Hand-over after the customer visit

The customer makes small plastic gearmotors and toy wheels. School robotics clubs want a two-wheel differential robot chassis from them, sold as a kit to which the club adds its own controller, motor driver and sensors. Plan on 10,000 kits a year.

It runs on dry, hard indoor floors and table tops, at 0.25 to 0.4 m/s on anything from 4.5 to 6 V. It carries 0.3 kg of boards of any make, fixed with M3 screws without drilling. Someone will lean on it: 100 N, briefly, near the middle of the top. A wheel held fast at 6 V must not strip anything.

Limits before boards are added: 200 mm long, 145 mm wide, 90 mm high, and 450 g with cells.

Given interfaces:
- Supply: four AA cells (IEC LR6), 6 V, with a 5.5 x 2.1 mm barrel plug to the controller. The motors connect by 2.54 mm pin plugs.
- Motor: the 130-size type they already buy, 20 mm across, 15 mm over its flats, 27 mm long, with a 2 mm shaft. It turns at about 4,300 rpm at 4.5 V and draws 1.33 A stalled at 6 V.
- The drives will also sell alone, so they must interchange with the common TT hobby type: shaft ends 5.4 mm with flats 3.7 mm apart over 8 mm, and two M3 holes 17.5 mm apart, 20.6 mm from the shaft. Their rating is 90 rpm and 0.078 N·m at 4.5 V.
- Clubs will read wheel travel in steps of 12 mm or finer, with a miniature light barrier 5.5 mm wide and a 3 mm gap.

The customer's presses take no piece longer than 80 mm. They have no bench staff to build whole robots, so the owner does it with a cross-head screwdriver and small pliers, without glue or solder.

The aim is 7 euros ex works, without cells.

---

**1. What the loads are**

The 0.3 kg payload is only 3 N, so the 100 N hand sizes the structure. I put the axle at x = 1.5 mm, the caster at x = 90 and a pillar under the hand at x = 20.5. The wheels then take 100 × 69.5/88.5 = 78.5 N, or 39.3 N each. The second case is a stalled wheel: the motor's 10 mN·m at 6 V, times 48, less about a third lost in the gears, gives 0.32 N·m.

**2. Wheel size and ratio**

The motor's 4,300 rpm and the rated 90 rpm ask for 48:1. A 58 mm wheel then runs at 0.27 m/s at 4.5 V and, as speed follows voltage, at 120 rpm or 0.36 m/s at 6 V. If the motor's drag is no greater at 6 V, that becomes 0.39 m/s. A 50 mm wheel gives 0.24 m/s at 4.5 V, which is too slow. A 65 mm wheel gives 0.41 m/s at 6 V, which is too fast.

**3. Two decks, with the drives below**

- *One deck* loses. The tyres rise 12.4 mm above it, so boards and battery would share a waist 71 mm wide. An upper deck clears the tyres by 12.6 mm and gives the boards 174 x 110 mm.
- *Drives on top of the lower deck* lose. The deck's underside would be 12.4 mm above the floor, and the caster needs 19.1 mm to its flange. With the drives underneath, the underside is at 40.6 mm.
- *Cells on top* would be easier to change, but flat on the upper deck they reach 89.1 mm of the 90 and take the boards' place. They go between the decks at the tail, where their weight keeps the caster down.

The decks stand 25 mm apart on five standoffs. Two more from the same bar, 21.5 mm long, hang the caster. With 25 mm there too, the decks would slope forward by 2 degrees.

**4. Flat pieces without a mould**

The decks are far longer than the 80 mm press limit. They are laser-cut from acrylic, which needs no tool and insulates the boards' undersides. Aluminium would short them. In a lower deck of 3 mm I estimate about 60 MPa under the hand, against about 70 MPa at which acrylic breaks. Bending stress goes with 1/t², so the lower deck is 5 mm thick and sees 60 × 9/25 = 22 MPa. The upper deck rests on the pillar under the hand and is 3 mm thick. At 5 mm it would add about 30 g and pass 450 g.

Four T-shaped motor holders come from the upper deck's sheet. Their heads rest on the lower deck and hold the gearmotors against its underside. Two M3 x 30 screws clamp each gearmotor between two holders. The nuts are self-locking, because they clamp plastic, which creeps.

**5. Motor along the robot, turned by a crown gear**

A motor parallel to the axle needs only spur gears. Motor and pinion are then 33.3 mm deep, against 18.8 mm for this case, and the robot grows from 127 to 156 mm wide. So the motor points to the tail and a crown gear turns the drive through 90 degrees.

The stages are 27/9 × 36/9 × 30/15 × 30/15 = 48. Each of the three spur pairs adds up to 45 teeth of module 0.5, so two parallel axes 11.2 mm apart carry them all. Every mesh pairs acetal with nylon, which wears less than like on like.

At stall the last teeth carry 0.32/0.0075 = 43 N. Over 2.65 mm of face that is 43/(2.65 × 0.5 × 0.32) = 101 MPa. The rating asks the motor for 0.078/48 = 1.6 mN·m before losses. At 4.5 V it turns at 450 rad/s and draws 0.25 A through 4.5 ohm, which points to (4.5 − 1.1)/450 = 7.5 mN·m per ampere. Stalled, that is 7.5 mN·m at 4.5 V and 10 at 6 V, so a stalled wheel can see about four times the rated torque.

**6. An axle that a hand cannot bend**

The idler gear turns on the output axis. Its 15-tooth step has a root diameter of 6.45 mm, so a 5.4 mm shaft through it would leave a wall of 0.5 mm. The shaft is therefore two acetal halves joined by a 2 mm steel rod, with the idler between them.

The wheel's 39 N acts 19.55 mm outside the outer bearing. Where the rod is alone, the moment is 39.3 × 19.55 × 13.85/17.5 = 608 N·mm, and 608/0.785 is about 770 MPa. Mild steel would bend. The rod is 42CrMo4, hardened to 50 HRC, where it yields above 1,300 MPa.

The shafts run directly in the greased ABS case. Ball bearings would work against the cost aim.

**7. Wheel, disc and caster**

The rim is moulded ABS with a hollow natural-rubber tyre stretched over it. Rim and encoder disc slip onto the standard flats, and four small ribs in each socket grip by 0.1 mm, so both push on by hand. The disc has 20 slots, one for every 9.1 mm of travel. It runs in the middle of a 6 mm deck window, which the light barrier enters from above. The disc is 29 mm across and ends 2.1 mm below the deck's top; one of 25 mm would end 4.1 mm below it.

The third support is a bought 15 mm ball caster. It has no swivelling fork to swing round when the robot reverses.

**8. Wires**

Each motor's leads pass under the soft strap that holds the motor, which relieves the solder joints. They come up behind the tyre through the deck's recess and end in pin plugs. Both motors stalled draw 2.7 A, and the barrel plug is rated at 5 A. A resettable fuse in the battery's red lead trips at 2.7 A, below the 3.5 A that the leads carry. It holds 1.2 A, which leaves 0.7 A for the boards while both motors run.

**How the pieces are made**

- Decks and motor holders: laser-cut acrylic.
- Case halves, rim, disc, gears and half shafts: injection moulded. The longest is 54 mm. All gears but the motor pinion are pin-gated in a dimple, so the gate's pip touches nothing.
- Tyre: pressed rubber. Strap: moulded TPU.
- Standoffs: turned from hexagon brass.
- Axle rod: headed, knurled and hardened.
- Bought: motors, capacitors, gear pins, caster, battery holder, fuse, plugs and fasteners.

**Order of assembly**

1. Factory: into the case base go the gear pin, inner half shaft, rod, crown gear, motor with pinion, idler, stepped gear and output gear. Cover, two screws, soldered leads, strap, capacitor and disc follow. The tyres are stretched over the rims, and the fuse is soldered into the battery holder's red lead.
2. Owner: drop an inner holder through the lower deck, lay the gearmotor under it, add the outer holder, the screws and the nuts.
3. Push on the wheels, then fit the caster on its two shorter standoffs.
4. Bolt down the battery holder on two spacer nuts, which lift it level with the caster's screw heads. Fit the cells.
5. Fit five standoffs, bring up the leads and screw on the upper deck gently.

**Check against the brief**

- Size: met, 174 x 127 x 76 mm over tyres and screw heads, within 200 x 145 x 90.
- Mass: to be weighed. I estimate 427 g with cells, which leaves 23 g for the clutches and the motors' fuses.
- Speed: not shown. The sums give 0.27 m/s at 4.5 V, but 0.25 with the motors' fuses, right on the limit, and 0.36 m/s at 6 V, or 0.39 if the motor's drag is no greater at 6 V. The wheel's diameter has to be settled with the fuses, and both speeds have to be timed.
- Rating: 90 rpm met by the ratio, 4,300/48; 0.078 N·m to be tested. Both at once are missed: at 0.25 A the wheel gets 0.25 × 7.5 × 48 × 2/3 = 60 mN·m. If the customer's rating means that, it needs a stronger motor.
- Payload: met with its centre near the centre line, between the axle and the caster: 3 N puts 22 × 3/100 = 0.7 MPa in the lower deck. Nothing supports the nose, so a load gathered there can tip the robot forward; the kit's leaflet must warn of it.
- 100 N hand: to be tested. I estimate 22 MPa in the lower deck. It will not bear a lasting load, and acrylic breaks into sharp pieces. The upper deck's stress with the hand beside the pillar has yet to be worked out; a deck that can crack needs tougher sheet, such as polycarbonate, which has to be milled, as a laser chars it.
- Stalled wheel: missed. 101 MPa is well past where acetal yields, and damp nylon yields sooner. Each gearmotor needs a slip clutch that carries the rated 0.078 N·m and spares the teeth; its setting has to be tested, and it adds cost.
- M3 boards: slots are provided; the fit of each make is to be tested.
- TT interfaces: met, shaft ends 5.4 mm with flats 3.7 mm apart over 8 mm, holes 17.5 mm apart and 20.6 mm from the shaft. Plugs: met, 5.5 x 2.1 and 2.54 mm.
- AA cells: not shown. The holder's bays are drawn 14.3 mm wide, and an LR6 may measure 14.5; the holder bought must take that.
- Wheel sensing: 9.1 mm steps met, against 12. Only a miniature barrier fits the window, and its mounting is to be tested.
- Press limit: met, 58 mm at most (the tyre) against 80.
- Owner's tools: to be tested. The motor nuts must be held in the 20.6 mm between the inner holders, and the battery holder's screws are ordered with a cross recess, in place of the hexagon socket of ISO 10642.
- 7 euros: not costed. Untooled decks, plain bearings and standoffs from one bar serve it. Clutches, fuses and the laser time for 10,000 kits a year must be priced before release.

Trade-offs I accept: changing cells means taking off the upper deck, five screws. The caster's shell is 2.8 mm off the floor, which suits smooth floors only.

A short can burn fingers, hence the battery's fuse. The motors have none, so the owner's driver must cut off a stalled motor. That I don't accept, as a stall can burn fingers too. Each motor's red lead needs a resettable fuse. So small a fuse adds about an ohm to the motor's 4.5, so a stall at 4.5 V draws 4.5/5.5 = 0.82 A, and the fuse must trip below that. While the motor runs, 0.25 A through it takes 0.25 V of the 3.4 V that turn the motor: 0.27 m/s falls to 0.25. Its rating has to be worked out together with the clutch, which slips before the motor stalls.

The clutches and the motors' fuses are not in the model that follows, and both hold up its release.

design.py (build123d, millimetres) builds the pieces and their assembly, and ends with product, the parts list, where each made piece names the folder of its shop programs. Part 1 of 2:

FILE: design.py
"""X runs from the nose to the tail; the left wheel is at -y."""
import math

from build123d import *


# Decks
SHEET, LOWER_SHEET = 3, 5  # upper deck and motor holders; lower deck, which bends under a hand
NOSE_X, NOSE_CORNER_X, CHAMFER_X, TAIL_X = -66, -42, 78, 108
DECK_HALF, TAIL_HALF, CORNER_R = 55, 40, 1
SLOT_W, M3_HOLE = 3.2, 3.4  # slots and holes for M3 screws
POST_LEN, CASTER_POST_LEN, POST_AF = 25, 21.5, 4.7  # the caster's are shorter, to keep the decks level
POST_THREAD, POST_DRILLED, POST_CHAMFER, TAP_DRILL = 7.5, 9, 0.4, 2.5  # M3 x 0.5 at both ends
TAIL_POST, MID_POST, NOSE_POST = (103, 34), (20.5, 0), (-46, 39.5)
CASTER_X, CASTER_EAR = 90, 20

# Upper deck pattern; u is measured from PATTERN_X, to both sides
PATTERN_X = 17
BAR_U, BAR_ROWS, BAR_HOOK = (3.5, 11), ((6.5, 25), (49.5, 31.5)), 2.5
SQUARE_U, SQUARE_Y, SQUARE_HALF, SQUARE_ARM = 22.5, (10, 27, 44), 5.5, 7
SLANT_U, SLANT_Y, SLANT_RUN = 37.5, range(6, 47, 10), 3.6
COMB_U, COMB_PITCH, COMB_COUNT, COMB_Y = 47.5, 6, 5, (6.5, 13.5)
DASH_Y, DASH_LEN, DOT_U = (20, 26, 32), 7, 59.5
EDGE_SLOT_Y, EDGE_SLOT_LEN = (43.5, 49.5), 10
NOSE_SLOT_X, NOSE_HOLE_X, SPARE_HOLES = (-50, -45), -62, ((-39.5, 39), (85, 40))
WIRE_HOLE_D, WIRE_HOLE_X = 6, (-52.5, -34.5, -16.5, 50.5)

# Lower deck
WAIST_HALF = 35.5
RECESS = ((-36, DECK_HALF), (-33, 39), (-29.5, WAIST_HALF), (38, WAIST_HALF), (43, 40), (43, DECK_HALF))
TAIL_NOTCH = (2, 10)
TEES, TEE_HEAD, TEE_STEM = (((-59, 0), 0), ((-55, 21), 15), ((-43.2, 44), 32)), 10.6, 7  # middle of the head, its slant
LOWER_SLOTS = (((-45, 10.5), (-38, 17.5)), ((-22, 26.5), (-8.5, 13)), ((-29, 0), (-11, 0)))
BATTERY_SLOT = ((66.5, 18.5), (73.5, 11.5))
LOWER_HOLES = ((43, 0), (100.5, 0), (CASTER_X, 8), (103, 12))
LOWER_WIRE_HOLES = (((-41, 0), 7), ((78, 30), 4))
LOWER_WINDOWS = (((36.5, 0), 6, 8, 2.5), ((50.5, 11.5), 12, 3.3, 1.6), ((50.5, 34), 12, 3.3, 0.5))  # corners are rounded where the deck bends most
DISC_Y, DISC_WINDOW = 6, (20, 6)  # takes a miniature light barrier, 5.5 wide with a gap of 3 (GP1S094), astride the disc
HOLDER_W, HOLDER_HEAD, HOLDER_FOOT, HOLDER_RELIEF = 10, (20, 5), 5, 1
HOLDER_SLOT, HOLDER_SET = (12.4, 3.4), 0.6  # its round-ended slot in the deck; travel on its screws, to suit the sheet's thickness

# Wheel; z runs outboard from the middle of the tread
AXLE_X, WHEEL_R, WHEEL_HALF, WHEEL_Y = 1.5, 29, 12.5, 51
LIP_R, LIP_Z, LIP_EDGE, SEAT_R, BARREL_R, SHELF_R = 23.2, 11, 0.7, 21.5, 19.8, 18
SPOKES, SPOKE_TIP, SPOKE_ROOT_R, SPOKE_FACE, SPOKE_T = 5, 7, 11, 10.3, 3
SPOKE_BACK = ((9.6, SPOKE_FACE - SPOKE_T), (SHELF_R, 5.8))
DISH_R, DISH_FLOOR, CAP_R, CAP_Z = 8, 6.3, 4.7, 7.8
DISH_BLEND, BEAD_R, BEAD_H = 1, 21.9, 0.4
HUB_R, RIB_T = 5.3, 1.4
DROPS, DROP_ROW, TREAD_FLOOR, NOTCHES = 18, 5.3, 27.8, 27
TYRE_WALL, TYRE_GRIP = 2.4, 0.3  # hollow, stretched on its seats

# Gearmotor, 48:1, greased; x runs along the motor from the output axis, z outboard from the motor's axis
MOTOR_Y = 22.2
CASE_HALF, CASE_END, CASE_CORNER, CASE_WALL, DRAFT = 11.6, 25.6, 4, 1.3, 0.7  # the upper nut's flat clears the deck by 0.1
BASE_DEEP, COVER_DEEP = 8.9, 9.9
NECK_END, NECK_R, NECK_FLAT = 37.3, 11.1, 8.6
TAB_LEN, TAB_W, TAB_T, TAB_HOLE = 5, 5, 1.5, 2
MOUNT_X, MOUNT_Y, MOUNT_D, MOUNT_LEAD = 20.6, 8.75, 3.1, 0.3  # TT gearmotor: two holes 17.5 apart
HOOK_X, HOOK, HOOK_H, HOOK_BARB, HOOK_WINDOW = 31.8, (3, 3.5), 2.2, 0.8, 1.2
NUB_D, NUB_H = 4, 2
CASE_SCREW, CASE_SCREW_LEN, CASE_SCREW_SINK = (23, 5.2), 14, 1.8
PEG, PEG_D, PEG_H, CORING = (-8.5, 8.5), 1.6, 3, (24.7, 8.3)
SHAFT_D, SHAFT_AF, FLAT_LEN = 5.4, 3.7, 8  # TT gearmotor shaft
OUTER_END, INNER_END, JOURNAL_D, SHAFT_TAPER = 19, -18, 5.65, 0.15
GRIP, KNURL, RUN = 0.02, 0.04, 0.15  # on the diameter: press fit, what a fine knurl's crests add to it (3 % of the bore in all), running fit
SOCKET_PLAY = 0.1  # the sockets of rim and disc slip over the shaft, and only their ribs grip it
CRUSH, CRUSH_R, CRUSH_X = 0.1, 0.3, 1  # those ribs: grip across them, radius, place on the flats
PIN_D, PIN_LEN, PIN_PLAY, PIN_CHAMFER, BORE_LEAD = 2, 18, 0.5, 0.2, 0.3
ROD_Z, ROD_TIP_D, ROD_TIP_LEN, KNURL_LEN = (-8, 17), 1.9, 3.2, 2.5
GATE_D, GATE_R, DIMPLE = 0.8, 5, (2, 0.4)  # pin gate on a gear's web, and the dimple that it breaks off in
MODULE, PRESSURE, BACKLASH = 0.5, math.radians(20), 0.1
PINION, CROWN, WHEEL_1, STEP, WHEEL_2 = 9, 27, 36, 15, 30  # 27/9 x 36/9 x 30/15 x 30/15 = 48
PINION_SHIFT, PINION_TIP, STEP_SHIFT = 0.4, 2.82, 0.2
PIN_X = MODULE * (PINION + WHEEL_1) / 2 - 0.05  # set close, as the gears part by the play of their bores under load
CROWN_RING, CROWN_Z = (6.5, 7.7), (-4.6, -3, -1.95, 3.15)  # back, tooth roots, tooth tips, end of its pinion
IDLER_Z, STEPPED_Z, OUTPUT_Z = (-1.3, 1.2, 5.45), (3.3, 5.1, 8.4), (5.6, 8.25, 8.45)
COLLAR_D, COLLAR_Z, INNER_TOP = 8, (-7.45, -6.2), -1.45
PINION_X, PINION_FACE, PINION_HUB = 17.3, 3.3, (5.7, 3)
DISC_D, DISC_T, DISC_SLOTS, DISC_SLOT, DISC_HUB_D = 29, 2, 20, (3.5, 2), 8

# 130-size motor and its strap, in the gearmotor's frame
CAN_D, CAN_FLAT, CAN_WALL, CAP_EDGE, REAR_BOSS_R = 20, 15, 0.5, 1.2, 4
CAN_X, CAP_X, MOTOR_END, REAR_BOSS_END = 27.3, 46.3, 52.3, 54.3
ROTOR_X, COMMUTATOR_R = (17.8, 55.8), 1.8
TAG_X, TAG_Y, TAG_Z = 48.5, 5.8, -9.8
STRAP_X, STRAP_W, STRAP_T, STRAP_PULL = 28.3, 9, 1, 0.6  # stretched so far, it presses the motor in with about 6 N
CAPACITOR, CAPACITOR_WIRE = (5, 2), 0.5  # ceramic disc across the tags

# Ball caster with a 15 mm ball
BALL_R, SMALL_BALL_R, CASTER_R, FLANGE_R, EAR_R, FLANGE_T = 7.5, 1, 14, 15.5, 4.5, 1

# Holder for four AA cells, which lie across the robot
BOX_X, BOX_LEN, BOX_W, BOX_H, BOX_FLOOR, BOX_WALL = 72.5, 62.6, 58, 15.5, 1.2, 1.4
CELL_D, CELL_LEN, CELL_PITCH = 14.3, 50.3, 15.2  # IEC LR6, the owner's cells
BOX_HOLE_Y, BOX_SEAT = 12.5, 2  # its own two countersunk holes, between the middle cells
BOX_LIFT = 2.4  # it stands on two plain nuts, level with the heads of the caster's screws
BOX_RIB, STRIP_T, EYELET_D, TERMINAL_D, EYELET_HEAD = 2.9, 0.3, 5, 3, 0.5
LEAD_D, PLUG_W, PLUG_LEN = 1.3, 2.54, 14  # 2.54 mm single-pin plugs
JACK_W, JACK_LEN = 9, 20  # 5.5 x 2.1 barrel plug
FUSE, FUSE_AT = (1.6, 24, 5.5), (33.5, -4)  # resettable strap fuse in its sleeve, on edge in the red battery lead

# Levels and places that follow from the sizes
LOWER_Z = WHEEL_R + CASE_HALF
LOWER_TOP = LOWER_Z + LOWER_SHEET
UPPER_Z = LOWER_TOP + POST_LEN
UPPER_TOP = UPPER_Z + SHEET
FLANGE_TOP = LOWER_Z - CASTER_POST_LEN
HOLDER_X = AXLE_X + MOUNT_X
INNER_FACE, OUTER_FACE = MOTOR_Y - BASE_DEEP, MOTOR_Y + COVER_DEEP
HUB_END = MOTOR_Y + OUTER_END - FLAT_LEN - WHEEL_Y
PIN_Z = CASE_WALL - BASE_DEEP
PINION_LEN = PINION_FACE + PINION_HUB[1]
ROD_LEN = ROD_Z[1] - ROD_Z[0]
ROD_KNURLS = ((0.5, PIN_D), (ROD_LEN - PIN_CHAMFER - KNURL_LEN, ROD_TIP_D))  # start along the rod, diameter before knurling
DISC_Z = DISC_Y - DISC_T / 2 - MOTOR_Y
DISC_LEN = INNER_END + FLAT_LEN - DISC_Z
BOX_Z = LOWER_TOP + BOX_LIFT
CELL_Z = BOX_FLOOR + CELL_D / 2
BAYS = [(k - 1.5) * CELL_PITCH for k in range(4)]
PLUS_SIDE = (-1, 1, -1, 1)
EYELETS = [(BAYS[k], PLUS_SIDE[k]) for k in (1, 2, 3)]  # x, side
TERMINALS = [(BAYS[k], -1) for k in (0, 3)]
END_WALL = BOX_W / 2 - BOX_WALL
SPRING_LEN = 2 * (END_WALL - STRIP_T) - EYELET_HEAD - CELL_LEN
ON_FLOOR = (Align.CENTER, Align.CENTER, Align.MIN)
HANGING = (Align.CENTER, Align.CENTER, Align.MAX)


def both(*points):
    """The points and their twins across the centre line."""
    return [(x, side * y) for x, y in points for side in ((1, -1) if y else (1,))]


def polar(radius, degrees):
    return radius * math.cos(math.radians(degrees)), radius * math.sin(math.radians(degrees))


def slots(runs):
    """Round-ended slots from centre to centre, on both sides of the centre line."""
    with BuildSketch() as sketch:
        for a, b in runs:
            SlotCenterPoint((Vector(a) + Vector(b)) / 2, b, SLOT_W)
        mirror(about=Plane.XZ)
    return sketch.sketch


def deck_outline(side):
    """A round nose, the given points along each side, and a chamfered tail."""
    edge = [(NOSE_CORNER_X, DECK_HALF), *side, (CHAMFER_X, DECK_HALF), (TAIL_X, TAIL_HALF)]
    with BuildSketch() as sketch:
        with BuildLine():
            Polyline(*edge, *[(x, -y) for x, y in reversed(edge)])
            ThreePointArc((NOSE_CORNER_X, -DECK_HALF), (NOSE_X, 0), edge[0])
        make_face()
        fillet(sketch.vertices(), CORNER_R)
    return sketch.sketch


def make_upper_deck():
    runs, dots = [], []
    for u, hook, end in ((BAR_U[0], BAR_HOOK, 0), (BAR_U[1], -BAR_HOOK, 1)):  # hooked bars
        for row in BAR_ROWS:
            runs += [((u, row[0]), (u, row[1])), ((u, row[end]), (u + hook, row[end]))]
    for y in SQUARE_Y:  # two angles round a hole
        dots.append((SQUARE_U, y))
        for way in (1, -1):
            u, v = SQUARE_U + way * SQUARE_HALF, y - way * SQUARE_HALF
            runs += [((u, v), (u - way * SQUARE_ARM, v)), ((u, v), (u, v + way * SQUARE_ARM))]
    runs += [((SLANT_U - SLANT_RUN, y + SLANT_RUN), (SLANT_U + SLANT_RUN, y - SLANT_RUN)) for y in SLANT_Y]
    comb = [COMB_U + k * COMB_PITCH for k in range(COMB_COUNT)]
    runs += [((u, COMB_Y[0]), (u, COMB_Y[1])) for u in comb]
    runs += [((u, y), (u + DASH_LEN, y)) for y in DASH_Y for u in (comb[0], comb[-1] - DASH_LEN)]
    runs += [((COMB_U, y), (COMB_U + EDGE_SLOT_LEN, y)) for y in EDGE_SLOT_Y]
    dots += [(DOT_U, y) for y in DASH_Y]
    runs = [[(PATTERN_X + way * u, y) for u, y in run] for run in runs for way in (1, -1)]
    runs.append([(x, NOSE_POST[1]) for x in NOSE_SLOT_X])
    middle_hook = PATTERN_X - BAR_U[0], sum(BAR_ROWS[1]) / 2
    runs.append([middle_hook, (middle_hook[0] - BAR_HOOK, middle_hook[1])])
    with BuildPart() as deck:
        extrude(deck_outline([]), SHEET, dir=(0, 0, 1))
        with BuildSketch():
            add(slots(runs))
            with Locations(both(*[(PATTERN_X + way * u, y) for u, y in dots for way in (1, -1)], *SPARE_HOLES, (NOSE_HOLE_X, 0))):
                Circle(SLOT_W / 2)
            with Locations(both(TAIL_POST, MID_POST)):
                Circle(M3_HOLE / 2)
            with Locations([(x, 0) for x in WIRE_HOLE_X]):
                Circle(WIRE_HOLE_D / 2)
        extrude(amount=SHEET, dir=(0, 0, 1), mode=Mode.SUBTRACT)
    return deck.part


def make_lower_deck():
    runs = [*LOWER_SLOTS, BATTERY_SLOT]
    for middle, slant in TEES:
        middle, head = Vector(middle), Vector(polar(TEE_HEAD / 2, 90 - slant))
        runs += [(middle - head, middle + head), (middle, middle + Vector(polar(TEE_STEM, -slant)))]
    with BuildPart() as deck:
        extrude(deck_outline(RECESS), LOWER_SHEET, dir=(0, 0, 1))
        with BuildSketch():
            add(slots(runs))
            with Locations(both(TAIL_POST, MID_POST, (CASTER_X, CASTER_EAR), *LOWER_HOLES)):
                Circle(M3_HOLE / 2)
            for place, d in LOWER_WIRE_HOLES:
                with Locations(both(place)):
                    Circle(d / 2)
            for place, length, width, corner in LOWER_WINDOWS:
                with Locations(both(place)):
                    RectangleRounded(length, width, corner)
            with Locations(both((AXLE_X, DISC_Y))):
                SlotOverall(*DISC_WINDOW)
            with Locations((TAIL_X, 0)):
                RectangleRounded(2 * TAIL_NOTCH[0], TAIL_NOTCH[1], 0.5)
            with Locations(both((HOLDER_X, INNER_FACE - SHEET / 2))):  # slots for the inner motor holders
                SlotOverall(*HOLDER_SLOT)
            with Locations(both((HOLDER_X, OUTER_FACE + SHEET))):  # notches for the outer ones
                RectangleRounded(HOLDER_SLOT[0], HOLDER_SLOT[1] + SHEET, HOLDER_SLOT[1] / 2)
        extrude(amount=LOWER_SHEET, dir=(0, 0, 1), mode=Mode.SUBTRACT)
    return deck.part


def make_motor_holder():
    """A T whose head bears on the lower deck; its origin is on the motor's mid-plane."""
    shoulder, foot = CASE_HALF + LOWER_SHEET, -MOUNT_Y - HOLDER_FOOT
    with BuildPart() as holder:
        with BuildSketch() as outline:
            with Locations((0, foot)):
                Rectangle(HOLDER_W, shoulder - foot, align=(Align.CENTER, Align.MIN))
            fillet(outline.vertices().group_by(Axis.Y)[0], 3)
            with Locations((0, shoulder)):
                Rectangle(*HOLDER_HEAD, align=(Align.CENTER, Align.MIN))
            fillet(outline.vertices().group_by(Axis.Y)[-1], 2)
            with Locations([(way * (HOLDER_W / 2 + HOLDER_RELIEF), shoulder) for way in (1, -1)]):  # the head bears clear of the slot's ends
                Circle(HOLDER_RELIEF, mode=Mode.SUBTRACT)
            with Locations(both((0, MOUNT_Y))):
                SlotOverall(SLOT_W + HOLDER_SET, SLOT_W, rotation=90, mode=Mode.SUBTRACT)
        extrude(amount=SHEET)
    return holder.part


def make_standoff(length=POST_LEN):
    corner = POST_AF / math.sqrt(3)
    with BuildPart() as post:
        with BuildSketch(Plane.XZ):
            point = TAP_DRILL / 2 / math.tan(math.radians(59))
            half = [(0, POST_DRILLED + point), (TAP_DRILL / 2, POST_DRILLED), (TAP_DRILL / 2, POST_THREAD), (1.5, POST_THREAD), (1.5, 0.15), (1.65, 0),
                    (corner - POST_CHAMFER, 0), (corner + POST_CHAMFER, 2 * POST_CHAMFER)]
            Polygon(*half, *[(r, length - z) for r, z in reversed(half)])
        revolve(axis=Axis.Z)
        with BuildSketch():
            RegularPolygon(corner, 6)
        extrude(amount=length, mode=Mode.INTERSECT)
    return post.part


def make_caster_standoff():
    return make_standoff(CASTER_POST_LEN)


def shaft_socket(mouth, way, depth):
    """The room for the TT gearmotor's shaft, with a lead-in at mouth; way points into it. Its round sides follow the shaft's draft."""
    r, flat, lead = (SHAFT_D + SOCKET_PLAY) / 2, (SHAFT_AF + SOCKET_PLAY) / 2, 0.3
    with BuildPart() as socket:
        with BuildSketch(Plane.XZ):
            Polygon(*[(u, mouth + way * z) for u, z in ((0, 0), (r + lead, 0), (r, 0.5), (r - SHAFT_TAPER / 2, depth), (0, depth))])
        revolve(axis=Axis.Z)
        with BuildSketch(Plane.YZ):
            side = [(u, mouth + way * z) for u, z in ((flat + lead, 0), (flat, 0.5), (flat, depth))]
            Polygon(*side, *[(-u, z) for u, z in reversed(side)])
        extrude(amount=SHAFT_D, both=True, mode=Mode.INTERSECT)
    return socket.part


def crush_ribs(mouth, way, depth):
    """Four ribs on the flats of a socket that opens at mouth, pointed toward it; the shaft flattens them."""
    with BuildPart() as ribs:
        with BuildSketch(Plane.XZ):
            Polygon(*[(r, mouth + way * z) for r, z in ((0, 0.5), (CRUSH_R - 0.15, 0.5), (CRUSH_R, 1.5), (CRUSH_R, depth), (0, depth))])
        rib = revolve(axis=Axis.Z, mode=Mode.PRIVATE)
        with GridLocations(2 * CRUSH_X, SHAFT_AF - CRUSH + 2 * CRUSH_R, 2, 2):
            add(rib)
    return ribs.part


def spoke_ribs():
    with BuildPart() as ribs:
        with BuildSketch(Plane.XY.offset(CAP_Z)):
            with PolarLocations((HUB_R + SEAT_R) / 2 - 1, SPOKES):
                Rectangle(SEAT_R - HUB_R, RIB_T)
        extrude(amount=14, dir=(0, 0, -1), taper=DRAFT)
        with BuildSketch(Plane.XZ):
            Polygon((HUB_R - 0.5, -5), (SEAT_R, 1), (SEAT_R, DISH_FLOOR), (SHELF_R, DISH_FLOOR), (DISH_R + 2, CAP_Z), (DISH_R + 0.4, CAP_Z), (DISH_R - 0.2, DISH_FLOOR - 0.5), (HUB_R - 0.5, DISH_FLOOR - 0.5))
        revolve(axis=Axis.Z, mode=Mode.INTERSECT)
    return ribs.part


def make_rim():
    (cup_r, cup_z), (_, shelf_z) = SPOKE_BACK
    with BuildPart() as rim:
        # Five tapered spokes, which fall away toward the barrel
        with BuildSketch(Plane.XY.offset(shelf_z - 1)) as star:
            tip, spread = BARREL_R + 0.8, math.degrees(SPOKE_TIP / 2 / BARREL_R)
            Polygon(*[polar(r, k * 360 / SPOKES + a) for k in range(SPOKES) for r, a in ((tip, -spread), (tip, spread), (SPOKE_ROOT_R, 180 / SPOKES))])
            fillet([v for v in star.vertices() if math.hypot(v.X, v.Y) < SHELF_R], 3)
        extrude(amount=7, taper=2)
        with BuildSketch(Plane.XZ):
            Polygon((DISH_R, cup_z), *SPOKE_BACK, (SEAT_R, shelf_z), (SEAT_R, shelf_z + 0.8), (SHELF_R - 1, SPOKE_FACE - 1.3), (cup_r, SPOKE_FACE), (DISH_R, SPOKE_FACE))
        revolve(axis=Axis.Z, mode=Mode.INTERSECT)
        # Barrel with its two lips and the shelf behind the spokes
        with BuildSketch(Plane.XZ) as barrel:
            outside = [(SEAT_R, LIP_Z), (LIP_R, LIP_Z + 0.1), (LIP_R, WHEEL_HALF), (BARREL_R + 0.2, WHEEL_HALF)]
            Polygon(*outside, (BARREL_R, shelf_z + 1.6), (SHELF_R + 0.1, shelf_z + 1.2), (SHELF_R, shelf_z), (BARREL_R - 0.1, shelf_z),
                    *[(r, -z) for r, z in reversed(outside)])
            fillet([v for v in barrel.vertices() if abs(v.Y) > WHEEL_HALF - 0.01], LIP_EDGE)
        revolve(axis=Axis.Z)
        # Dished centre with its cap, and the hub
        with BuildSketch(Plane.XZ) as hub:
            Polygon((0, HUB_END), (HUB_R, HUB_END), (HUB_R + 0.4, DISH_FLOOR - 1.8), (cup_r - 0.8, DISH_FLOOR - 1.8), (cup_r, cup_z), (cup_r, SPOKE_FACE), (DISH_R, SPOKE_FACE),
                    (DISH_R - 0.8, DISH_FLOOR), (CAP_R + 0.2, DISH_FLOOR), (CAP_R, CAP_Z), (0, CAP_Z))
            fillet([v for v in hub.vertices() if v.X > 0 and abs(v.Y - CAP_Z) < 0.01], 0.8)
            fillet([v for v in hub.vertices() if DISH_FLOOR - 2 < v.Y < DISH_FLOOR + 0.01], 0.6)
        revolve(axis=Axis.Z)
        fillet([edge for edge in rim.edges().filter_by(GeomType.CIRCLE) if abs(edge.radius - DISH_R) < 0.01 and abs(edge.arc_center.Z - SPOKE_FACE) < 0.01], DISH_BLEND)
        with Locations((0, 0, WHEEL_HALF)):  # the front lip steps down inside a narrow bead
            Cone(BEAD_R - BEAD_H, BEAD_R, BEAD_H, align=HANGING, mode=Mode.SUBTRACT)
        add(spoke_ribs())
        # Socket for the TT gearmotor's shaft, cored on up the hub
        add(shaft_socket(HUB_END, 1, FLAT_LEN + 0.5), mode=Mode.SUBTRACT)
        add(crush_ribs(HUB_END, 1, FLAT_LEN + 0.5))
        with Locations((0, 0, HUB_END + FLAT_LEN)):
            Cone(1.75, 1.55, DISH_FLOOR - 0.5 - HUB_END - FLAT_LEN, align=ON_FLOOR, mode=Mode.SUBTRACT)
    return rim.part


def tread_groove():
    """One link of the tread: a lobed hollow round a teardrop block, in both rows."""
    half = math.pi * WHEEL_R / DROPS + 0.1
    with BuildPart() as groove:
        with BuildSketch(Plane.YZ.offset(TREAD_FLOOR)):
            with BuildLine():
                Line((-half, 0), (-half, 1.5))
                ThreePointArc((-half, 1.5), (-2, 4), (1.2, 3.6))
                Polyline((1.2, 3.6), (half, 1.4), (half, 0))
                mirror(about=Plane.XZ)
            make_face()
            with BuildLine():
                ThreePointArc((-0.5, 2.4), (-4.1, 0), (-0.5, -2.4))
                Polyline((-0.5, -2.4), (4.2, -0.25), (4.2, 0.25), (-0.5, 2.4))
            make_face(mode=Mode.SUBTRACT)
        extrude(amount=3, dir=(1, 0, 0))
    return groove.part


def shoulder_notch():
    with BuildPart() as notch:
        with BuildSketch(Plane.YZ.offset(TREAD_FLOOR - 0.4)):
            with Locations(both((0, WHEEL_HALF))):
                SlotOverall(5.4, 1.6, rotation=90)
        extrude(amount=3)
    return notch.part


def make_tyre():
    seat, inside = SEAT_R - TYRE_GRIP, WHEEL_R - TYRE_WALL
    with BuildPart() as tyre:
        with BuildSketch(Plane.XZ):
            with BuildLine():
                Line((inside, 0), (inside - 0.3, 8.4))
                ThreePointArc((inside - 0.3, 8.4), (inside - 0.8, 9.5), (inside - 1.9, 9.9))
                Polyline((inside - 1.9, 9.9), (seat, 8.8), (seat, LIP_Z), (LIP_R, LIP_Z + 0.1), (LIP_R + 0.1, WHEEL_HALF - 0.3))
                ThreePointArc((LIP_R + 0.1, WHEEL_HALF - 0.3), (WHEEL_R - 4.1, WHEEL_HALF), (WHEEL_R - 2.5, WHEEL_HALF - 0.1))
                ThreePointArc((WHEEL_R - 2.5, WHEEL_HALF - 0.1), (WHEEL_R - 1.1, 11.6), (WHEEL_R - 0.4, 10))
                ThreePointArc((WHEEL_R - 0.4, 10), (WHEEL_R - 0.1, DROP_ROW), (WHEEL_R, 0.4))
                Polyline((WHEEL_R, 0.4), (WHEEL_R - 0.6, 0.3), (WHEEL_R - 0.6, 0))  # centre groove
                mirror(about=Plane.XZ)
            make_face()
        revolve(axis=Axis.Z)
        with Locations((0, 0, DROP_ROW), (0, 0, -DROP_ROW)), PolarLocations(0, DROPS):
            add(tread_groove(), mode=Mode.SUBTRACT)
        with PolarLocations(0, NOTCHES):
            add(shoulder_notch(), mode=Mode.SUBTRACT)
    return tyre.part


def half_tooth(teeth, shift, radius):
    """Half the angle that an involute tooth takes up at that radius, in radians."""
    involute = lambda a: math.tan(a) - a
    base = MODULE * teeth / 2 * math.cos(PRESSURE)
    thick = MODULE * (math.pi / 2 + 2 * shift * math.tan(PRESSURE)) - BACKLASH / 2
    return thick / (MODULE * teeth) + involute(PRESSURE) - involute(math.acos(min(base / radius, 1)))


def gear(teeth, shift, z, tip=None, turn=0):
    """An involute spur gear's section at height z, with a tooth at the angle turn."""
    pitch = MODULE * teeth / 2
    root, tip = pitch + MODULE * (shift - 1.25), tip or pitch + MODULE * (shift + 1)
    foot = root + 0.2 * MODULE  # the rounded root ends here
    start = max(foot, pitch * math.cos(PRESSURE))
    radii = [start + (tip - start) * f for f in (0, 0.4, 1)]
    half = [math.degrees(half_tooth(teeth, shift, r)) for r in radii]
    with BuildSketch(Plane.XY.offset(z)) as sketch:
        with BuildLine():
            for k in range(teeth):
                at = turn + k * 360 / teeth
                for way in (1, -1):
                    ThreePointArc(*[polar(r, at + way * a) for r, a in zip(radii, half)])
                    if start > foot:
                        Line(polar(foot, at + way * half[0]), polar(start, at + way * half[0]))
                Line(polar(tip, at - half[-1]), polar(tip, at + half[-1]))
                ThreePointArc(polar(foot, at + half[0]), polar(root, at + 180 / teeth), polar(foot, at + 360 / teeth - half[0]))
        make_face()
    return sketch.sketch


def crown_tooth():
    """A face gear's tooth: at each radius it is the rack that rolls with the motor pinion there."""
    sections = []
    for radius in CROWN_RING:
        rolling = radius * PINION / CROWN
        slope = math.tan(math.acos(MODULE * PINION / 2 * math.cos(PRESSURE) / rolling))
        half = math.pi * radius / CROWN - rolling * half_tooth(PINION, PINION_SHIFT, rolling) - BACKLASH / 2
        flank = [(half - (rolling + z) * slope, z) for z in CROWN_Z[1:3]]
        with BuildSketch(Plane.YZ.offset(radius)) as section:
            Polygon(*flank, *[(-y, z) for y, z in reversed(flank)])
        sections.append(section.sketch)
    return loft(sections, mode=Mode.PRIVATE)


def running_bore(bottom, top):
    """The bore of a gear that turns on a 2 mm pin, with a lead-in at its lower end."""
    r = (PIN_D + RUN) / 2
    with BuildPart() as bore:
        with BuildSketch(Plane.XZ):
            Polygon((0, bottom), (r + BORE_LEAD, bottom), (r, bottom + BORE_LEAD), (r, top), (0, top))
        revolve(axis=Axis.Z)
    return bore.part


def gate_dimple(face):
    """A dimple in the underside of a web, round the pip that the pin gate leaves below the face."""
    r, deep = DIMPLE[0] / 2, DIMPLE[1]
    with BuildPart() as dimple:
        with Locations((GATE_R, 0, face)):
            Cone(r + deep / 2, r, deep, align=ON_FLOOR)
        with Locations((GATE_R, 0, face + deep)):
            Cylinder(GATE_D / 2, deep - 0.1, align=HANGING, mode=Mode.SUBTRACT)
    return dimple.part


def make_motor_pinion():
    """The shaft's knurl lies in the plain hub, clear of the tooth roots."""
    bore = (PIN_D - GRIP) / 2
    with BuildPart() as pinion:
        extrude(gear(PINION, PINION_SHIFT, 0, PINION_TIP), PINION_FACE, dir=(0, 0, 1))
        with Locations((0, 0, PINION_FACE)):
            Cylinder(PINION_HUB[0] / 2, PINION_HUB[1], align=ON_FLOOR)
        Cylinder(bore, PINION_LEN, align=ON_FLOOR, mode=Mode.SUBTRACT)
        with Locations((0, 0, PINION_LEN)):
            Cone(bore, bore + BORE_LEAD, BORE_LEAD, align=HANGING, mode=Mode.SUBTRACT)
    return pinion.part


def make_crown_gear():
    back, roots, _, top = CROWN_Z
    with BuildPart() as crown:
        with Locations((0, 0, back)):
            Cylinder(CROWN_RING[1] + 0.2, roots - back, align=ON_FLOOR)
        with PolarLocations(0, CROWN, start_angle=180 / CROWN):
            add(crown_tooth())
        extrude(gear(PINION, PINION_SHIFT, roots, PINION_TIP), top - roots, dir=(0, 0, 1))
        add(running_bore(back, top), mode=Mode.SUBTRACT)
        add(gate_dimple(back), mode=Mode.SUBTRACT)
    return crown.part


def make_idler_gear():
    """Turns freely on the axle rod, between the two half shafts."""
    bottom, step, top = IDLER_Z
    with BuildPart() as idler:
        extrude(gear(WHEEL_1, -PINION_SHIFT, bottom), step - bottom, dir=(0, 0, 1))
        extrude(gear(STEP, STEP_SHIFT, step), top - step, dir=(0, 0, 1))
        add(running_bore(bottom, top), mode=Mode.SUBTRACT)
        add(gate_dimple(bottom), mode=Mode.SUBTRACT)
    return idler.part


def make_stepped_gear():
    bottom, step, top = STEPPED_Z
    with BuildPart() as stepped:
        extrude(gear(WHEEL_2, -STEP_SHIFT, bottom, turn=180 / WHEEL_2), step - bottom, dir=(0, 0, 1))
        extrude(gear(STEP, STEP_SHIFT, step), top - step, dir=(0, 0, 1))
        add(running_bore(bottom, top), mode=Mode.SUBTRACT)
        add(gate_dimple(bottom), mode=Mode.SUBTRACT)
    return stepped.part


def rod_seat(mouth, floor, tip=False):
    """The hole that grips the axle rod, with its lead-in, stepped if it takes the rod's tip; the rod stops on its floor."""
    r, small, way = (PIN_D - GRIP) / 2, (ROD_TIP_D - GRIP) / 2, math.copysign(1, floor - mouth)
    end = [(r, floor - ROD_TIP_LEN), (small, floor - ROD_TIP_LEN + PIN_CHAMFER), (small, floor)] if tip else [(r, floor)]
    with BuildPart() as seat:
        with BuildSketch(Plane.XZ):
            Polygon((0, mouth), (r + BORE_LEAD, mouth), (r, mouth + way * BORE_LEAD), *end, (0, floor))
        revolve(axis=Axis.Z)
    return seat.part


def shaft_end(collar, end, core):
    """A half shaft from its collar outward: journal, two parallel flats and a cored tip. Its round faces are drafted."""
    way, r = math.copysign(1, end - collar), SHAFT_D / 2
    shoulder = end - way * FLAT_LEN
    with BuildPart() as stub:
        with BuildSketch(Plane.XZ):
            Polygon((0, collar), (r + 0.03, collar), (r, shoulder), (r - SHAFT_TAPER / 2, end - way * 0.3), (r - 0.4, end), (core / 2, end), (core / 2 - 0.1, end - way * 5), (0, end - way * 5))
        revolve(axis=Axis.Z)
        with BuildSketch(Plane.YZ):
            flat = SHAFT_AF / 2
            Polygon((flat, shoulder), (SHAFT_D, shoulder), (SHAFT_D, end), (flat - 0.3, end), (flat, end - way * 0.3))
            mirror(about=Plane.YZ)
        extrude(amount=SHAFT_D, both=True, mode=Mode.SUBTRACT)
    return stub.part


def make_output_gear():
    """The last gear, in one with the half shaft that carries the wheel."""
    bottom, top, collar = OUTPUT_Z
    with BuildPart() as output:
        extrude(gear(WHEEL_2, -STEP_SHIFT, bottom), top - bottom, dir=(0, 0, 1))
        with Locations((0, 0, top)):
            Cylinder(COLLAR_D / 2, collar - top, align=ON_FLOOR)
        add(shaft_end(collar, OUTER_END, 1.3))
        add(rod_seat(bottom, ROD_Z[1], tip=True), mode=Mode.SUBTRACT)
        add(gate_dimple(bottom), mode=Mode.SUBTRACT)
    return output.part


def make_inner_shaft():
    """The half shaft that carries the encoder disc."""
    with BuildPart() as shaft:
        with Locations((0, 0, INNER_TOP)):
            Cone(SHAFT_D / 2, SHAFT_D / 2 - 0.1, INNER_TOP - COLLAR_Z[1], align=HANGING)
        with Locations((0, 0, COLLAR_Z[0])):
            Cylinder(COLLAR_D / 2, COLLAR_Z[1] - COLLAR_Z[0], align=ON_FLOOR)
        add(shaft_end(COLLAR_Z[0], INNER_END, 1.8))
        add(rod_seat(INNER_TOP, ROD_Z[0]), mode=Mode.SUBTRACT)
    return shaft.part


def make_pin(length):
    with BuildPart() as pin:
        Cylinder(PIN_D / 2, length, align=ON_FLOOR)
        chamfer(pin.edges().filter_by(GeomType.CIRCLE), PIN_CHAMFER)
    return pin.part


def rod_profile():
    """Half the axle rod's section before it is knurled, from its inboard end."""
    r, tip, step = PIN_D / 2, ROD_TIP_D / 2, ROD_LEN - ROD_TIP_LEN
    return [(0, 0), (r - PIN_CHAMFER, 0), (r, PIN_CHAMFER), (r, step), (tip, step + PIN_CHAMFER), (tip, ROD_LEN - PIN_CHAMFER), (tip - PIN_CHAMFER, ROD_LEN), (0, ROD_LEN)]


def make_axle_rod():
    """Hardened. It ties the two half shafts together, and runs on into the wheel's hub to carry the bending.
    The idler gear goes on over the tip, whose knurl stays under the shank's diameter."""
    with BuildPart() as rod:
        with BuildSketch(Plane.XZ):
            Polygon(*rod_profile())
        revolve(axis=Axis.Z)
        for start, d in ROD_KNURLS:  # straight knurls, drawn over their crests
            with Locations((0, 0, start)):
                Cylinder((d + KNURL) / 2, KNURL_LEN, align=ON_FLOOR)
    return rod.part


def make_encoder_disc():
    """Its hub stops on the shaft's shoulder, which sets the disc in the middle of the deck's window."""
    depth, width = DISC_SLOT
    with BuildPart() as disc:
        with BuildSketch():
            Circle(DISC_D / 2)
            with PolarLocations(DISC_D / 2, DISC_SLOTS, start_angle=180 / DISC_SLOTS):
                RectangleRounded(2 * depth, width, 0.5, mode=Mode.SUBTRACT)
        extrude(amount=DISC_T)
        Cone(DISC_HUB_D / 2 + 0.15, DISC_HUB_D / 2, DISC_LEN, align=ON_FLOOR)
        add(shaft_socket(DISC_LEN, -1, DISC_LEN), mode=Mode.SUBTRACT)
        add(crush_ribs(DISC_LEN, -1, DISC_LEN))
        add(gate_dimple(0), mode=Mode.SUBTRACT)
    return disc.part


def can_section(x, d, flat):
    """The motor's section across x: a circle with two flats."""
    with BuildSketch(Plane.YZ.offset(x)) as sketch:
        Circle(d / 2)
        Rectangle(2 * d, flat, mode=Mode.INTERSECT)
    return sketch.sketch


def neck_half(start, end, d, flat):
    """Half of the motor's section from start to end, its end faces drafted."""
    with BuildPart() as half:
        extrude(can_section(start, d, flat), end - start)
        with BuildSketch():
            with Locations(((start + end) / 2, 0)):
                Rectangle(end - start, 2 * d)
        extrude(amount=d, taper=DRAFT, mode=Mode.INTERSECT)
    return half.part


def case_room(deep):
    """The hollow of a case half that rises from the seam at z = 0: gear room, pinion channel and motor seat."""
    inside, channel = CASE_HALF - CASE_WALL, 3.2
    with BuildPart() as room:
        with BuildSketch() as plan:
            edge = [(-inside, 4.6), (-4.6, inside), (17.8, inside), (17.8, 6.6), (20, channel + 0.6)]
            Polygon(*[(x, -y) for x, y in edge], *reversed(edge))
            fillet(plan.vertices(), 1)
        extrude(amount=deep - CASE_WALL, taper=DRAFT)
        fillet(room.edges().group_by(Axis.Z)[-1], 0.4)
        with BuildSketch():
            with Locations((CASE_END - CASE_WALL, 0)):
                RectangleRounded(8, 2 * channel, 0.6, align=(Align.MAX, Align.CENTER))
        extrude(amount=deep - 2.8, taper=DRAFT)
        add(neck_half(CASE_END - 3, CAN_X + 1, 6.2, 12))
        add(neck_half(CAN_X - 0.1, NECK_END + 2, CAN_D + 0.1, CAN_FLAT + 0.1))
    return room.part


def hook_window():
    """The opening in the neck through which the mould forms the underside of the hook's barb."""
    with BuildPart() as window:
        with Locations((HOOK_X - HOOK[0] / 2, 0)):
            Box(HOOK_WINDOW, HOOK[1], NECK_FLAT + HOOK_H - HOOK_BARB, align=(Align.MAX, Align.CENTER, Align.MIN))
    return window.part


def case_half(deep):
    """What the two halves share, rising from the seam at z = 0."""
    with BuildPart() as case:
        with BuildSketch() as plan:
            with Locations((-CASE_HALF, 0)):
                Rectangle(CASE_HALF + CASE_END, 2 * CASE_HALF, align=(Align.MIN, Align.CENTER))
            fillet(plan.vertices().group_by(Axis.X)[0], CASE_CORNER)
        extrude(amount=deep, taper=DRAFT)
        fillet(case.edges().group_by(Axis.Z)[-1], 0.4)
        add(neck_half(CASE_END - 1, NECK_END, 2 * NECK_R, 2 * NECK_FLAT))
        with BuildSketch():  # eyed tab
            with Locations((-CASE_HALF, 0)):
                RectangleRounded(2 * TAB_LEN, TAB_W, 1)
            with Locations((-CASE_HALF - TAB_LEN / 2, 0)):
                Circle(TAB_HOLE / 2, mode=Mode.SUBTRACT)
        extrude(amount=TAB_T)
        with BuildSketch(Plane.XZ):  # hook for the strap, with a ramp behind
            front, back, top = HOOK_X - HOOK[0] / 2, HOOK_X + HOOK[0] / 2, NECK_FLAT + HOOK_H
            Polygon((front, NECK_FLAT), (back, NECK_FLAT), (back, top - 1.4), (back - 1.4, top), (front - HOOK_BARB, top),
                    (front - HOOK_BARB, top - HOOK_BARB), (front, top - HOOK_BARB))
        extrude(amount=HOOK[1] / 2, both=True)
        add(hook_window(), mode=Mode.SUBTRACT)
        add(case_room(deep), mode=Mode.SUBTRACT)
        with Locations(both((MOUNT_X, MOUNT_Y))):
            Cone(MOUNT_D / 2 + 0.1, MOUNT_D / 2, deep, align=ON_FLOOR, mode=Mode.SUBTRACT)
        with Locations(both(CORING)):
            Cone(1.15, 1.05, 4, align=ON_FLOOR, mode=Mode.SUBTRACT)
        Cylinder(JOURNAL_D / 2, deep, align=ON_FLOOR, mode=Mode.SUBTRACT)
        with Locations((0, 0, deep - CASE_WALL)):
            Cone(JOURNAL_D / 2 + 0.25, JOURNAL_D / 2 - 0.1, 0.35, align=ON_FLOOR, mode=Mode.SUBTRACT)
    return case.part


def make_gearbox_base():
    """The inboard half; it is turned over when fitted."""
    seat = 0.05 - CROWN_Z[0]
    with BuildPart() as base:
        add(case_half(BASE_DEEP))
        with Locations((PIN_X, 0, seat)):  # boss that seats the gear pin and bears the crown gear
            Cone(2.2, 2.4, -PIN_Z - seat, align=ON_FLOOR)
            Cylinder(PIN_D / 2, -PIN_Z - seat, align=ON_FLOOR, mode=Mode.SUBTRACT)
            Cone(PIN_D / 2 + 0.3, PIN_D / 2 - 0.1, 0.4, align=ON_FLOOR, mode=Mode.SUBTRACT)
        with Locations(both(PEG)):
            Cone(PEG_D / 2 - 0.15, PEG_D / 2, PEG_H, align=HANGING)
        with Locations([(*place, BASE_DEEP) for place in both(PEG)]):  # corners cored from outside
            Cone(0.65, 0.8, BASE_DEEP - 2, align=HANGING, mode=Mode.SUBTRACT)
        with Locations(both(CASE_SCREW)):  # pilot holes
            Cone(0.82, 0.74, BASE_DEEP - CASE_WALL, align=ON_FLOOR, mode=Mode.SUBTRACT)
    return base.part


def make_gearbox_cover():
    floor = COVER_DEEP - CASE_WALL
    with BuildPart() as cover:
        add(case_half(COVER_DEEP))
        with Locations((PIN_X, 0, COVER_DEEP)):  # nub that seats the gear pin
            Cone(NUB_D / 2 + 0.1, NUB_D / 2, NUB_H, align=ON_FLOOR)
        with Locations((PIN_X, 0, floor)):
            Cylinder((PIN_D + 0.04) / 2, PIN_Z + PIN_LEN + PIN_PLAY - floor, align=ON_FLOOR, mode=Mode.SUBTRACT)
            Cone(PIN_D / 2 + 0.3, PIN_D / 2 - 0.1, 0.4, align=ON_FLOOR, mode=Mode.SUBTRACT)
        with Locations(both(PEG)):
            Cone((PEG_D + RUN) / 2, PEG_D / 2 - 0.05, 2 * PEG_H, align=ON_FLOOR, mode=Mode.SUBTRACT)
        with Locations(both(CASE_SCREW)):
            Cone(1.2, 1.1, COVER_DEEP, align=ON_FLOOR, mode=Mode.SUBTRACT)
        with Locations([(*place, COVER_DEEP) for place in both(CASE_SCREW)]):
            Cylinder(2, CASE_SCREW_SINK, align=HANGING, mode=Mode.SUBTRACT)
        with Locations([(*place, COVER_DEEP) for place in both((MOUNT_X, MOUNT_Y))]):  # lead-ins for the motor screws
            Cone(MOUNT_D / 2, MOUNT_D / 2 + MOUNT_LEAD, MOUNT_LEAD, align=HANGING, mode=Mode.SUBTRACT)
    return cover.part


def strap_section():
    """The inside of the strap's U. It lies taut over the leads, the end cap's edges and its boss, so no bend is left to take up the pull."""
    mouth = NECK_FLAT + 0.15
    side = [(STRAP_X, mouth), (CAP_X - 1, mouth - 0.2), (MOTOR_END - 0.5, CAN_FLAT / 2 - 0.1), (REAR_BOSS_END, REAR_BOSS_R)]
    with BuildSketch() as sketch:
        Polygon(*[(x, -z) for x, z in side], *reversed(side))
        fillet([v for v in sketch.vertices() if v.X > CAP_X], CAP_EDGE)
    return Plane.XZ * sketch.sketch


def strap_blank():
    """The strap's outside, solid."""
    end, half = REAR_BOSS_END + 2 * STRAP_T, STRAP_W / 2
    with BuildPart() as blank:
        extrude(offset(strap_section(), STRAP_T, mode=Mode.PRIVATE), STRAP_W, both=True)
        with BuildSketch():
            Polygon((STRAP_X, -half), (end, 0.3 - half), (end, half - 0.3), (STRAP_X, half))
        extrude(amount=CAN_D, both=True, mode=Mode.INTERSECT)
    return blank.part


def make_motor_strap():
    with BuildPart() as strap:
        add(strap_blank())
        extrude(strap_section(), STRAP_W, both=True, mode=Mode.SUBTRACT)
        with BuildSketch():  # windows, stretched onto the hooks
            with Locations((HOOK_X - HOOK[0] / 2 + STRAP_PULL, 0)):
                RectangleRounded(HOOK[0] + 1.5, HOOK[1] + 0.4, 0.5, align=(Align.MIN, Align.CENTER))
        extrude(amount=CAN_D, both=True, mode=Mode.SUBTRACT)
        with BuildSketch(Plane.YZ.offset(REAR_BOSS_END)):
            Circle(2)
        extrude(amount=STRAP_T, mode=Mode.SUBTRACT)
    return strap.part


def rod_along_x(start, end, radius):
    with BuildPart() as rod:
        with BuildSketch(Plane.YZ.offset(start)):
            Circle(radius)
        extrude(amount=end - start)
    return rod.part


def make_motor_can():
    with BuildPart() as can:
        extrude(can_section(CAN_X, CAN_D, CAN_FLAT), CAP_X - CAN_X)
        fillet(can.edges().group_by(Axis.X)[0], 0.6)
        extrude(can_section(CAN_X + CAN_WALL, CAN_D - 2 * CAN_WALL, CAN_FLAT - 2 * CAN_WALL), CAP_X, mode=Mode.SUBTRACT)
        add(rod_along_x(CAN_X - 1.6, CAN_X, 3))
        add(rod_along_x(*ROTOR_X, PIN_D / 2 + 0.03), mode=Mode.SUBTRACT)
        with Locations(both((CAP_X, CAN_D / 2))):  # a tab between two slits, where the can is crimped to the end cap
            Box(1.6, 3, 4, mode=Mode.SUBTRACT)
            with Locations((0, 0, 1.6), (0, 0, -1.6)):
                Box(4, 3, 0.8, mode=Mode.SUBTRACT)
    return can.part


def make_motor_magnet():
    with BuildPart() as magnet:
        with BuildSketch(Plane.YZ.offset(CAN_X + 3)):
            Circle(CAN_D / 2 - CAN_WALL)
            Circle(6.9, mode=Mode.SUBTRACT)
            Polygon((0, 0), (12, -11), (12, 11), mode=Mode.INTERSECT)
        extrude(amount=12)
    return magnet.part


def make_motor_brush():
    """A leaf that bears on the commutator and comes out as a solder tag."""
    path = [(TAG_Y, TAG_Z), (TAG_Y, -4.5), (COMMUTATOR_R + STRIP_T / 2, -1.5), (COMMUTATOR_R + STRIP_T / 2, 2.5)]
    with BuildPart() as brush:
        with BuildSketch(Plane.YZ):
            Polygon(*[(y + STRIP_T / 2, z) for y, z in path], *[(y - STRIP_T / 2, z) for y, z in reversed(path)])
        extrude(amount=1, both=True)
    return brush.part


def make_motor_end_cap():
    with BuildPart() as cap:
        extrude(can_section(CAP_X, CAN_D, CAN_FLAT), MOTOR_END - CAP_X)
        fillet(cap.edges().group_by(Axis.X)[-1], CAP_EDGE)
        extrude(can_section(CAP_X, CAN_D - 4, CAN_FLAT - 3), 4.3, mode=Mode.SUBTRACT)
        add(rod_along_x(MOTOR_END, REAR_BOSS_END, REAR_BOSS_R))
        add(rod_along_x(*ROTOR_X, PIN_D / 2 + 0.03), mode=Mode.SUBTRACT)
        with Locations(both((MOTOR_END, CAN_D / 2))):
            Box(2 * (MOTOR_END - CAP_X), 2, 2.6, mode=Mode.SUBTRACT)
        brush = make_motor_brush()
        with Locations(Pos(TAG_X), Pos(TAG_X) * Rot(0, 0, 180)):
            add(brush, mode=Mode.SUBTRACT)
    return cap.part


def make_motor_rotor():
    """Shaft, three wound poles and commutator."""
    with BuildPart() as rotor:
        with BuildSketch(Plane.YZ.offset(CAN_X + 4.5)):
            Circle(6.5)
            with PolarLocations(6.5, 3):
                Rectangle(8, 1.8, mode=Mode.SUBTRACT)
        extrude(amount=9)
        with BuildSketch(Plane.YZ.offset(CAN_X + 2.5)):
            with PolarLocations(3.2, 3, start_angle=60):
                RectangleRounded(3.6, 4.4, 1)
        extrude(amount=13)
        add(rod_along_x(*ROTOR_X, PIN_D / 2))
        add(rod_along_x(CAN_X + CAN_WALL + 0.1, CAP_X + 4.2, COMMUTATOR_R))
        knurl = PINION_X + PINION_FACE + 0.2
        add(rod_along_x(knurl, knurl + KNURL_LEN, (PIN_D + KNURL) / 2))
    return rotor.part


def make_capacitor():
    """Lies over the strap, with a leg along each of the motor's tags; its origin is between their tips."""
    (d, thick), reach = CAPACITOR, 6
    y, z = TAG_Y + (STRIP_T + CAPACITOR_WIRE) / 2 - 0.02, -thick / 2 - 0.3
    with BuildPart() as capacitor:
        with BuildLine() as leg:
            FilletPolyline((-reach, 1.2, z), (1 - reach / 2, 1.2, z), (0, y, z), (0, y, 1.5), radius=0.6)
        with BuildSketch(Plane(leg.line @ 0, z_dir=leg.line % 0)):
            Circle(CAPACITOR_WIRE / 2)
        sweep(path=leg.line)
        mirror(about=Plane.XZ)
        with Locations((-reach, 0, z)):
            Cylinder(d / 2, thick)
        fillet([edge for edge in capacitor.edges().filter_by(GeomType.CIRCLE) if edge.radius > d / 3], 0.7)
    return capacitor.part


def make_caster_housing():
    """Flanged shell, inner cup and the small balls that the main ball rolls on; its origin is on the floor."""
    under, race, wall = FLANGE_TOP - FLANGE_T, BALL_R + 2 * SMALL_BALL_R, CASTER_R - 0.9
    cup = lambda grow, degrees: Vector(0, BALL_R) + Vector(polar(race + grow, degrees))
    with BuildPart() as caster:
        with BuildSketch(Plane.XY.offset(under)):
            x, y = polar(1, math.degrees(math.asin((FLANGE_R - EAR_R) / CASTER_EAR)))
            side = [(FLANGE_R * x, FLANGE_R * y), (EAR_R * x, CASTER_EAR + EAR_R * y)]
            side = [*[(u, -v) for u, v in reversed(side)], *side]
            Polygon(*side, *[(-u, v) for u, v in reversed(side)])
            Circle(FLANGE_R)
            with Locations(both((0, CASTER_EAR))):
                Circle(EAR_R)
                Circle(2, mode=Mode.SUBTRACT)
            Circle(CASTER_R - 0.7, mode=Mode.SUBTRACT)
        extrude(amount=FLANGE_T)
        with BuildSketch(Plane.XZ):  # shell
            with BuildLine():
                Polyline((CASTER_R - 1, 12), (CASTER_R - 1, under), (CASTER_R, under), (CASTER_R, 12))
                ThreePointArc((CASTER_R, 12), (13.3, 8.9), (11.6, 6.6))
                ThreePointArc((11.6, 6.6), (9.9, 4.1), (7.2, 2.8))
                Polyline((7.2, 2.8), (6, 2.8), (6.7, 3.8))
                ThreePointArc((6.7, 3.8), (9.2, 4.8), (10.7, 7.1))
                ThreePointArc((10.7, 7.1), (12.4, 9.3), (CASTER_R - 1, 12))
            make_face()
        revolve(axis=Axis.Z)
        with BuildSketch(Plane.XZ):  # inner cup
            with BuildLine():
                ThreePointArc(cup(0, 90), cup(0, 50), cup(0, 15))
                Polyline(cup(0, 15), (12, 10), (wall, 12), (wall, under), (wall - 0.2, FLANGE_TOP + 0.2), (wall - 1, FLANGE_TOP + 0.2), (wall - 1, 12.2), (11.5, 10.8), cup(0.8, 18))
                ThreePointArc(cup(0.8, 18), cup(0.8, 50), cup(0.8, 90))
                Line(cup(0.8, 90), cup(0, 90))
            make_face()
        revolve(axis=Axis.Z)
        for degrees, count in ((74, 6), (58, 12), (42, 18)):
            r, z, _ = cup(0.06 - SMALL_BALL_R, degrees)
            with Locations((0, 0, z)), PolarLocations(r, count, start_angle=5):
                Sphere(SMALL_BALL_R + 0.03)
    return caster.part


def make_caster_ball():
    with BuildPart() as ball:
        Sphere(BALL_R)
    return ball.part

def make_battery_holder():
    half = BOX_LEN / 2
    with BuildPart() as box:
        with BuildSketch(Plane.XZ) as end:
            Rectangle(BOX_LEN, BOX_H, align=(Align.CENTER, Align.MIN))
            fillet(end.vertices().group_by(Axis.Y)[-1], BOX_H - CELL_Z)
        extrude(amount=BOX_W / 2, both=True)
        with BuildSketch(Plane.XZ):  # bays; the side walls curl over the outer cells
            with Locations([(x, CELL_Z) for x in BAYS]):
                Circle(CELL_D / 2)
            with Locations((0, BOX_RIB)):
                Rectangle(2 * BAYS[3], BOX_H, align=(Align.CENTER, Align.MIN))
            Polygon(*[(way * (BAYS[3] + u), CELL_Z + z) for way in (1, -1) for u, z in ((5.1, 5), (12, 12))[::way]])
            barb = [(0.4, BOX_FLOOR), (0.4, CELL_Z + 1.7), (1.05, CELL_Z + 3), (0.3, CELL_Z + 4.5)]
            Polygon(*barb, *[(-u, z) for u, z in reversed(barb)], mode=Mode.SUBTRACT)  # the inner cells snap past this rib
        extrude(amount=END_WALL, both=True, mode=Mode.SUBTRACT)
        with Locations([(*place, BOX_FLOOR) for place in both((0, END_WALL - 1.5))]):  # room for contacts and leads
            Box(2 * BAYS[3] + CELL_D, 3, BOX_H, align=ON_FLOOR, mode=Mode.SUBTRACT)
        with BuildSketch(Plane.YZ.offset(BAYS[0]), Plane.YZ.offset(BAYS[3])):  # finger windows, and slits that let the side walls spring
            Polygon((-7, CELL_Z - 2), (7, CELL_Z - 2), (9, BOX_H), (-9, BOX_H))
            with Locations([(way * (END_WALL - 1.5), BOX_H) for way in (1, -1)]):
                RectangleRounded(3, 2 * (BOX_H - CELL_Z + 1), 1)
        extrude(amount=CELL_PITCH, both=True, mode=Mode.SUBTRACT)
        with Locations([(*place, BOX_SEAT) for place in both((0, BOX_HOLE_Y))]):
            Cylinder(3.4, BOX_H, align=ON_FLOOR, mode=Mode.SUBTRACT)
            Cone(1.5, 3.36, 1.86, align=HANGING, mode=Mode.SUBTRACT)
            Hole(SLOT_W / 2, BOX_SEAT)
        for places, d in ((EYELETS, EYELET_D), (TERMINALS, TERMINAL_D)):
            with Locations([Plane((x, side * BOX_W / 2, CELL_Z), z_dir=(0, side, 0)) for x, side in places]):
                CounterBoreHole(d / 2, 4, 0.4, BOX_WALL)
        with Locations([(x, side * BOX_W / 2, BOX_FLOOR) for x, side in ((0, -1), (-CELL_PITCH, 1), (CELL_PITCH, 1))]):  # slots behind the links
            Box(3.5, 2 * BOX_WALL, 8.5, align=ON_FLOOR, mode=Mode.SUBTRACT)
        with Locations((-half, 1.5 - END_WALL, BOX_FLOOR)):  # way out for the leads
            Box(6, 3, 4, align=ON_FLOOR, mode=Mode.SUBTRACT)
    return box.part


def make_holder_eyelet(d):
    """Stands on the inside of the end wall, its contact face toward +z."""
    outside, r, face = 0.4 - BOX_WALL, d / 2, STRIP_T + EYELET_HEAD
    with BuildPart() as eyelet:
        with BuildSketch(Plane.XZ) as section:
            Polygon((r - 0.3, outside - 0.6), (r + 0.6, outside - 0.6), (r + 0.6, outside), (r, outside), (r, STRIP_T), (r + 0.6, STRIP_T),
                    (r + 0.6, face), (0.8, face), (0.8, STRIP_T), (r - 0.3, STRIP_T))
            fillet(section.vertices().group_by(Axis.Y)[0], 0.4)
        revolve(axis=Axis.Z)
    return eyelet.part


def make_holder_link():
    """Joins an eyelet at its origin to the spring of the next bay."""
    with BuildPart() as link:
        with BuildSketch():
            Circle(EYELET_D / 2 + 1)
            Rectangle(CELL_PITCH, 2, align=(Align.MIN, Align.CENTER))
            with Locations((CELL_PITCH, 0)):
                Circle(4.8)
            Circle(EYELET_D / 2, mode=Mode.SUBTRACT)
        extrude(amount=STRIP_T)
    return link.part


def make_holder_tag():
    with BuildPart() as tag:
        with BuildSketch():
            Circle(4.8)
            Circle(TERMINAL_D / 2, mode=Mode.SUBTRACT)
        extrude(amount=STRIP_T)
    return tag.part


def make_holder_spring():
    """A conical contact spring, 9 long when free, as the cell squeezes it."""
    wire, quarters = 0.6, 16
    rise = lambda k: min(max((k - 2) / (quarters - 4), 0), 1) * (SPRING_LEN - wire)
    points = [(*polar(4.4 - 2.6 * k / quarters, 90 * k), wire / 2 - 0.02 + rise(k)) for k in range(quarters + 1)]
    with BuildPart() as spring:
        with BuildLine() as coil:
            arc = ThreePointArc(points[0], (*polar(4.32, 45), points[0][2]), points[1])
            for point in points[2:]:
                arc = TangentArc(arc @ 1, point, tangent=arc % 1)
        with BuildSketch(Plane(coil.line @ 0, z_dir=coil.line % 0)):
            Circle(wire / 2)
        sweep(path=coil.line)
    return spring.part


def make_cell():
    with BuildPart() as cell:
        Cylinder(CELL_D / 2, CELL_LEN - 1.2, align=ON_FLOOR)
        chamfer(cell.edges().filter_by(GeomType.CIRCLE), 0.4)
        Cylinder(2.55, CELL_LEN, align=ON_FLOOR)
    return cell.part


def make_plug_pin():
    with BuildPart() as pin:
        Box(PLUG_LEN + 6, 0.64, 0.64, align=(Align.MAX, Align.CENTER, Align.CENTER))
        Box(6, 1.6, 1.6, align=(Align.MAX, Align.CENTER, Align.CENTER))
    return pin.part


def make_plug_housing():
    """The lead enters at its origin."""
    pin = make_plug_pin()
    with BuildPart() as housing:
        Box(PLUG_LEN, PLUG_W, PLUG_W, align=(Align.MAX, Align.CENTER, Align.CENTER))
        add(pin, mode=Mode.SUBTRACT)
    return housing.part


def make_battery_fuse():
    """The red battery lead enters at one end and leaves at the other."""
    with BuildPart() as fuse:
        Box(*FUSE, align=(Align.CENTER, Align.MIN, Align.MIN))
    return fuse.part


def make_barrel_plug_grip():
    with BuildPart() as grip:
        with BuildSketch(Plane.YZ):
            RectangleRounded(JACK_W, JACK_W, 2.5)
        extrude(amount=-JACK_LEN)
        chamfer(grip.edges().group_by(Axis.X)[-1], 1.5)
    return grip.part


def make_barrel_plug_sleeve():
    with BuildPart() as sleeve:
        with BuildSketch(Plane.YZ.offset(-JACK_LEN)):
            Circle(5.5 / 2)
            Circle(2.1 / 2, mode=Mode.SUBTRACT)
        extrude(amount=-9.5)
    return sleeve.part


def cross_recess(top, width):
    with BuildPart() as recess:
        with BuildSketch(Plane.XY.offset(top)):
            Rectangle(width, width / 4)
            Rectangle(width / 4, width)
        extrude(amount=-width / 2)
        with Locations((0, 0, top)):
            Cone(width / 5, width / 2, width / 2, align=HANGING, mode=Mode.INTERSECT)
    return recess.part


def make_pan_screw(length, d=3, head_d=5.6, head_h=2.4, point=0.35):
    with BuildPart() as screw:
        with BuildSketch(Plane.XZ):
            with BuildLine():
                Polyline((head_d * 0.29, head_h), (0, head_h), (0, -length), (max(d / 2 - point, 0.2), -length), (d / 2, point - length), (d / 2, 0), (head_d / 2, 0), (head_d / 2, head_h * 0.45))
                ThreePointArc((head_d / 2, head_h * 0.45), (head_d * 0.43, head_h * 0.8), (head_d * 0.29, head_h))
            make_face()
        revolve(axis=Axis.Z)
        add(cross_recess(head_h, d), mode=Mode.SUBTRACT)
    return screw.part


def make_countersunk_screw(length):
    with BuildPart() as screw:
        with BuildSketch(Plane.XZ):
            Polygon((0, -length), (1.2, -length), (1.5, 0.3 - length), (1.5, -1.86), (3.36, 0), (0, 0))
        revolve(axis=Axis.Z)
        add(cross_recess(0, 3), mode=Mode.SUBTRACT)
    return screw.part
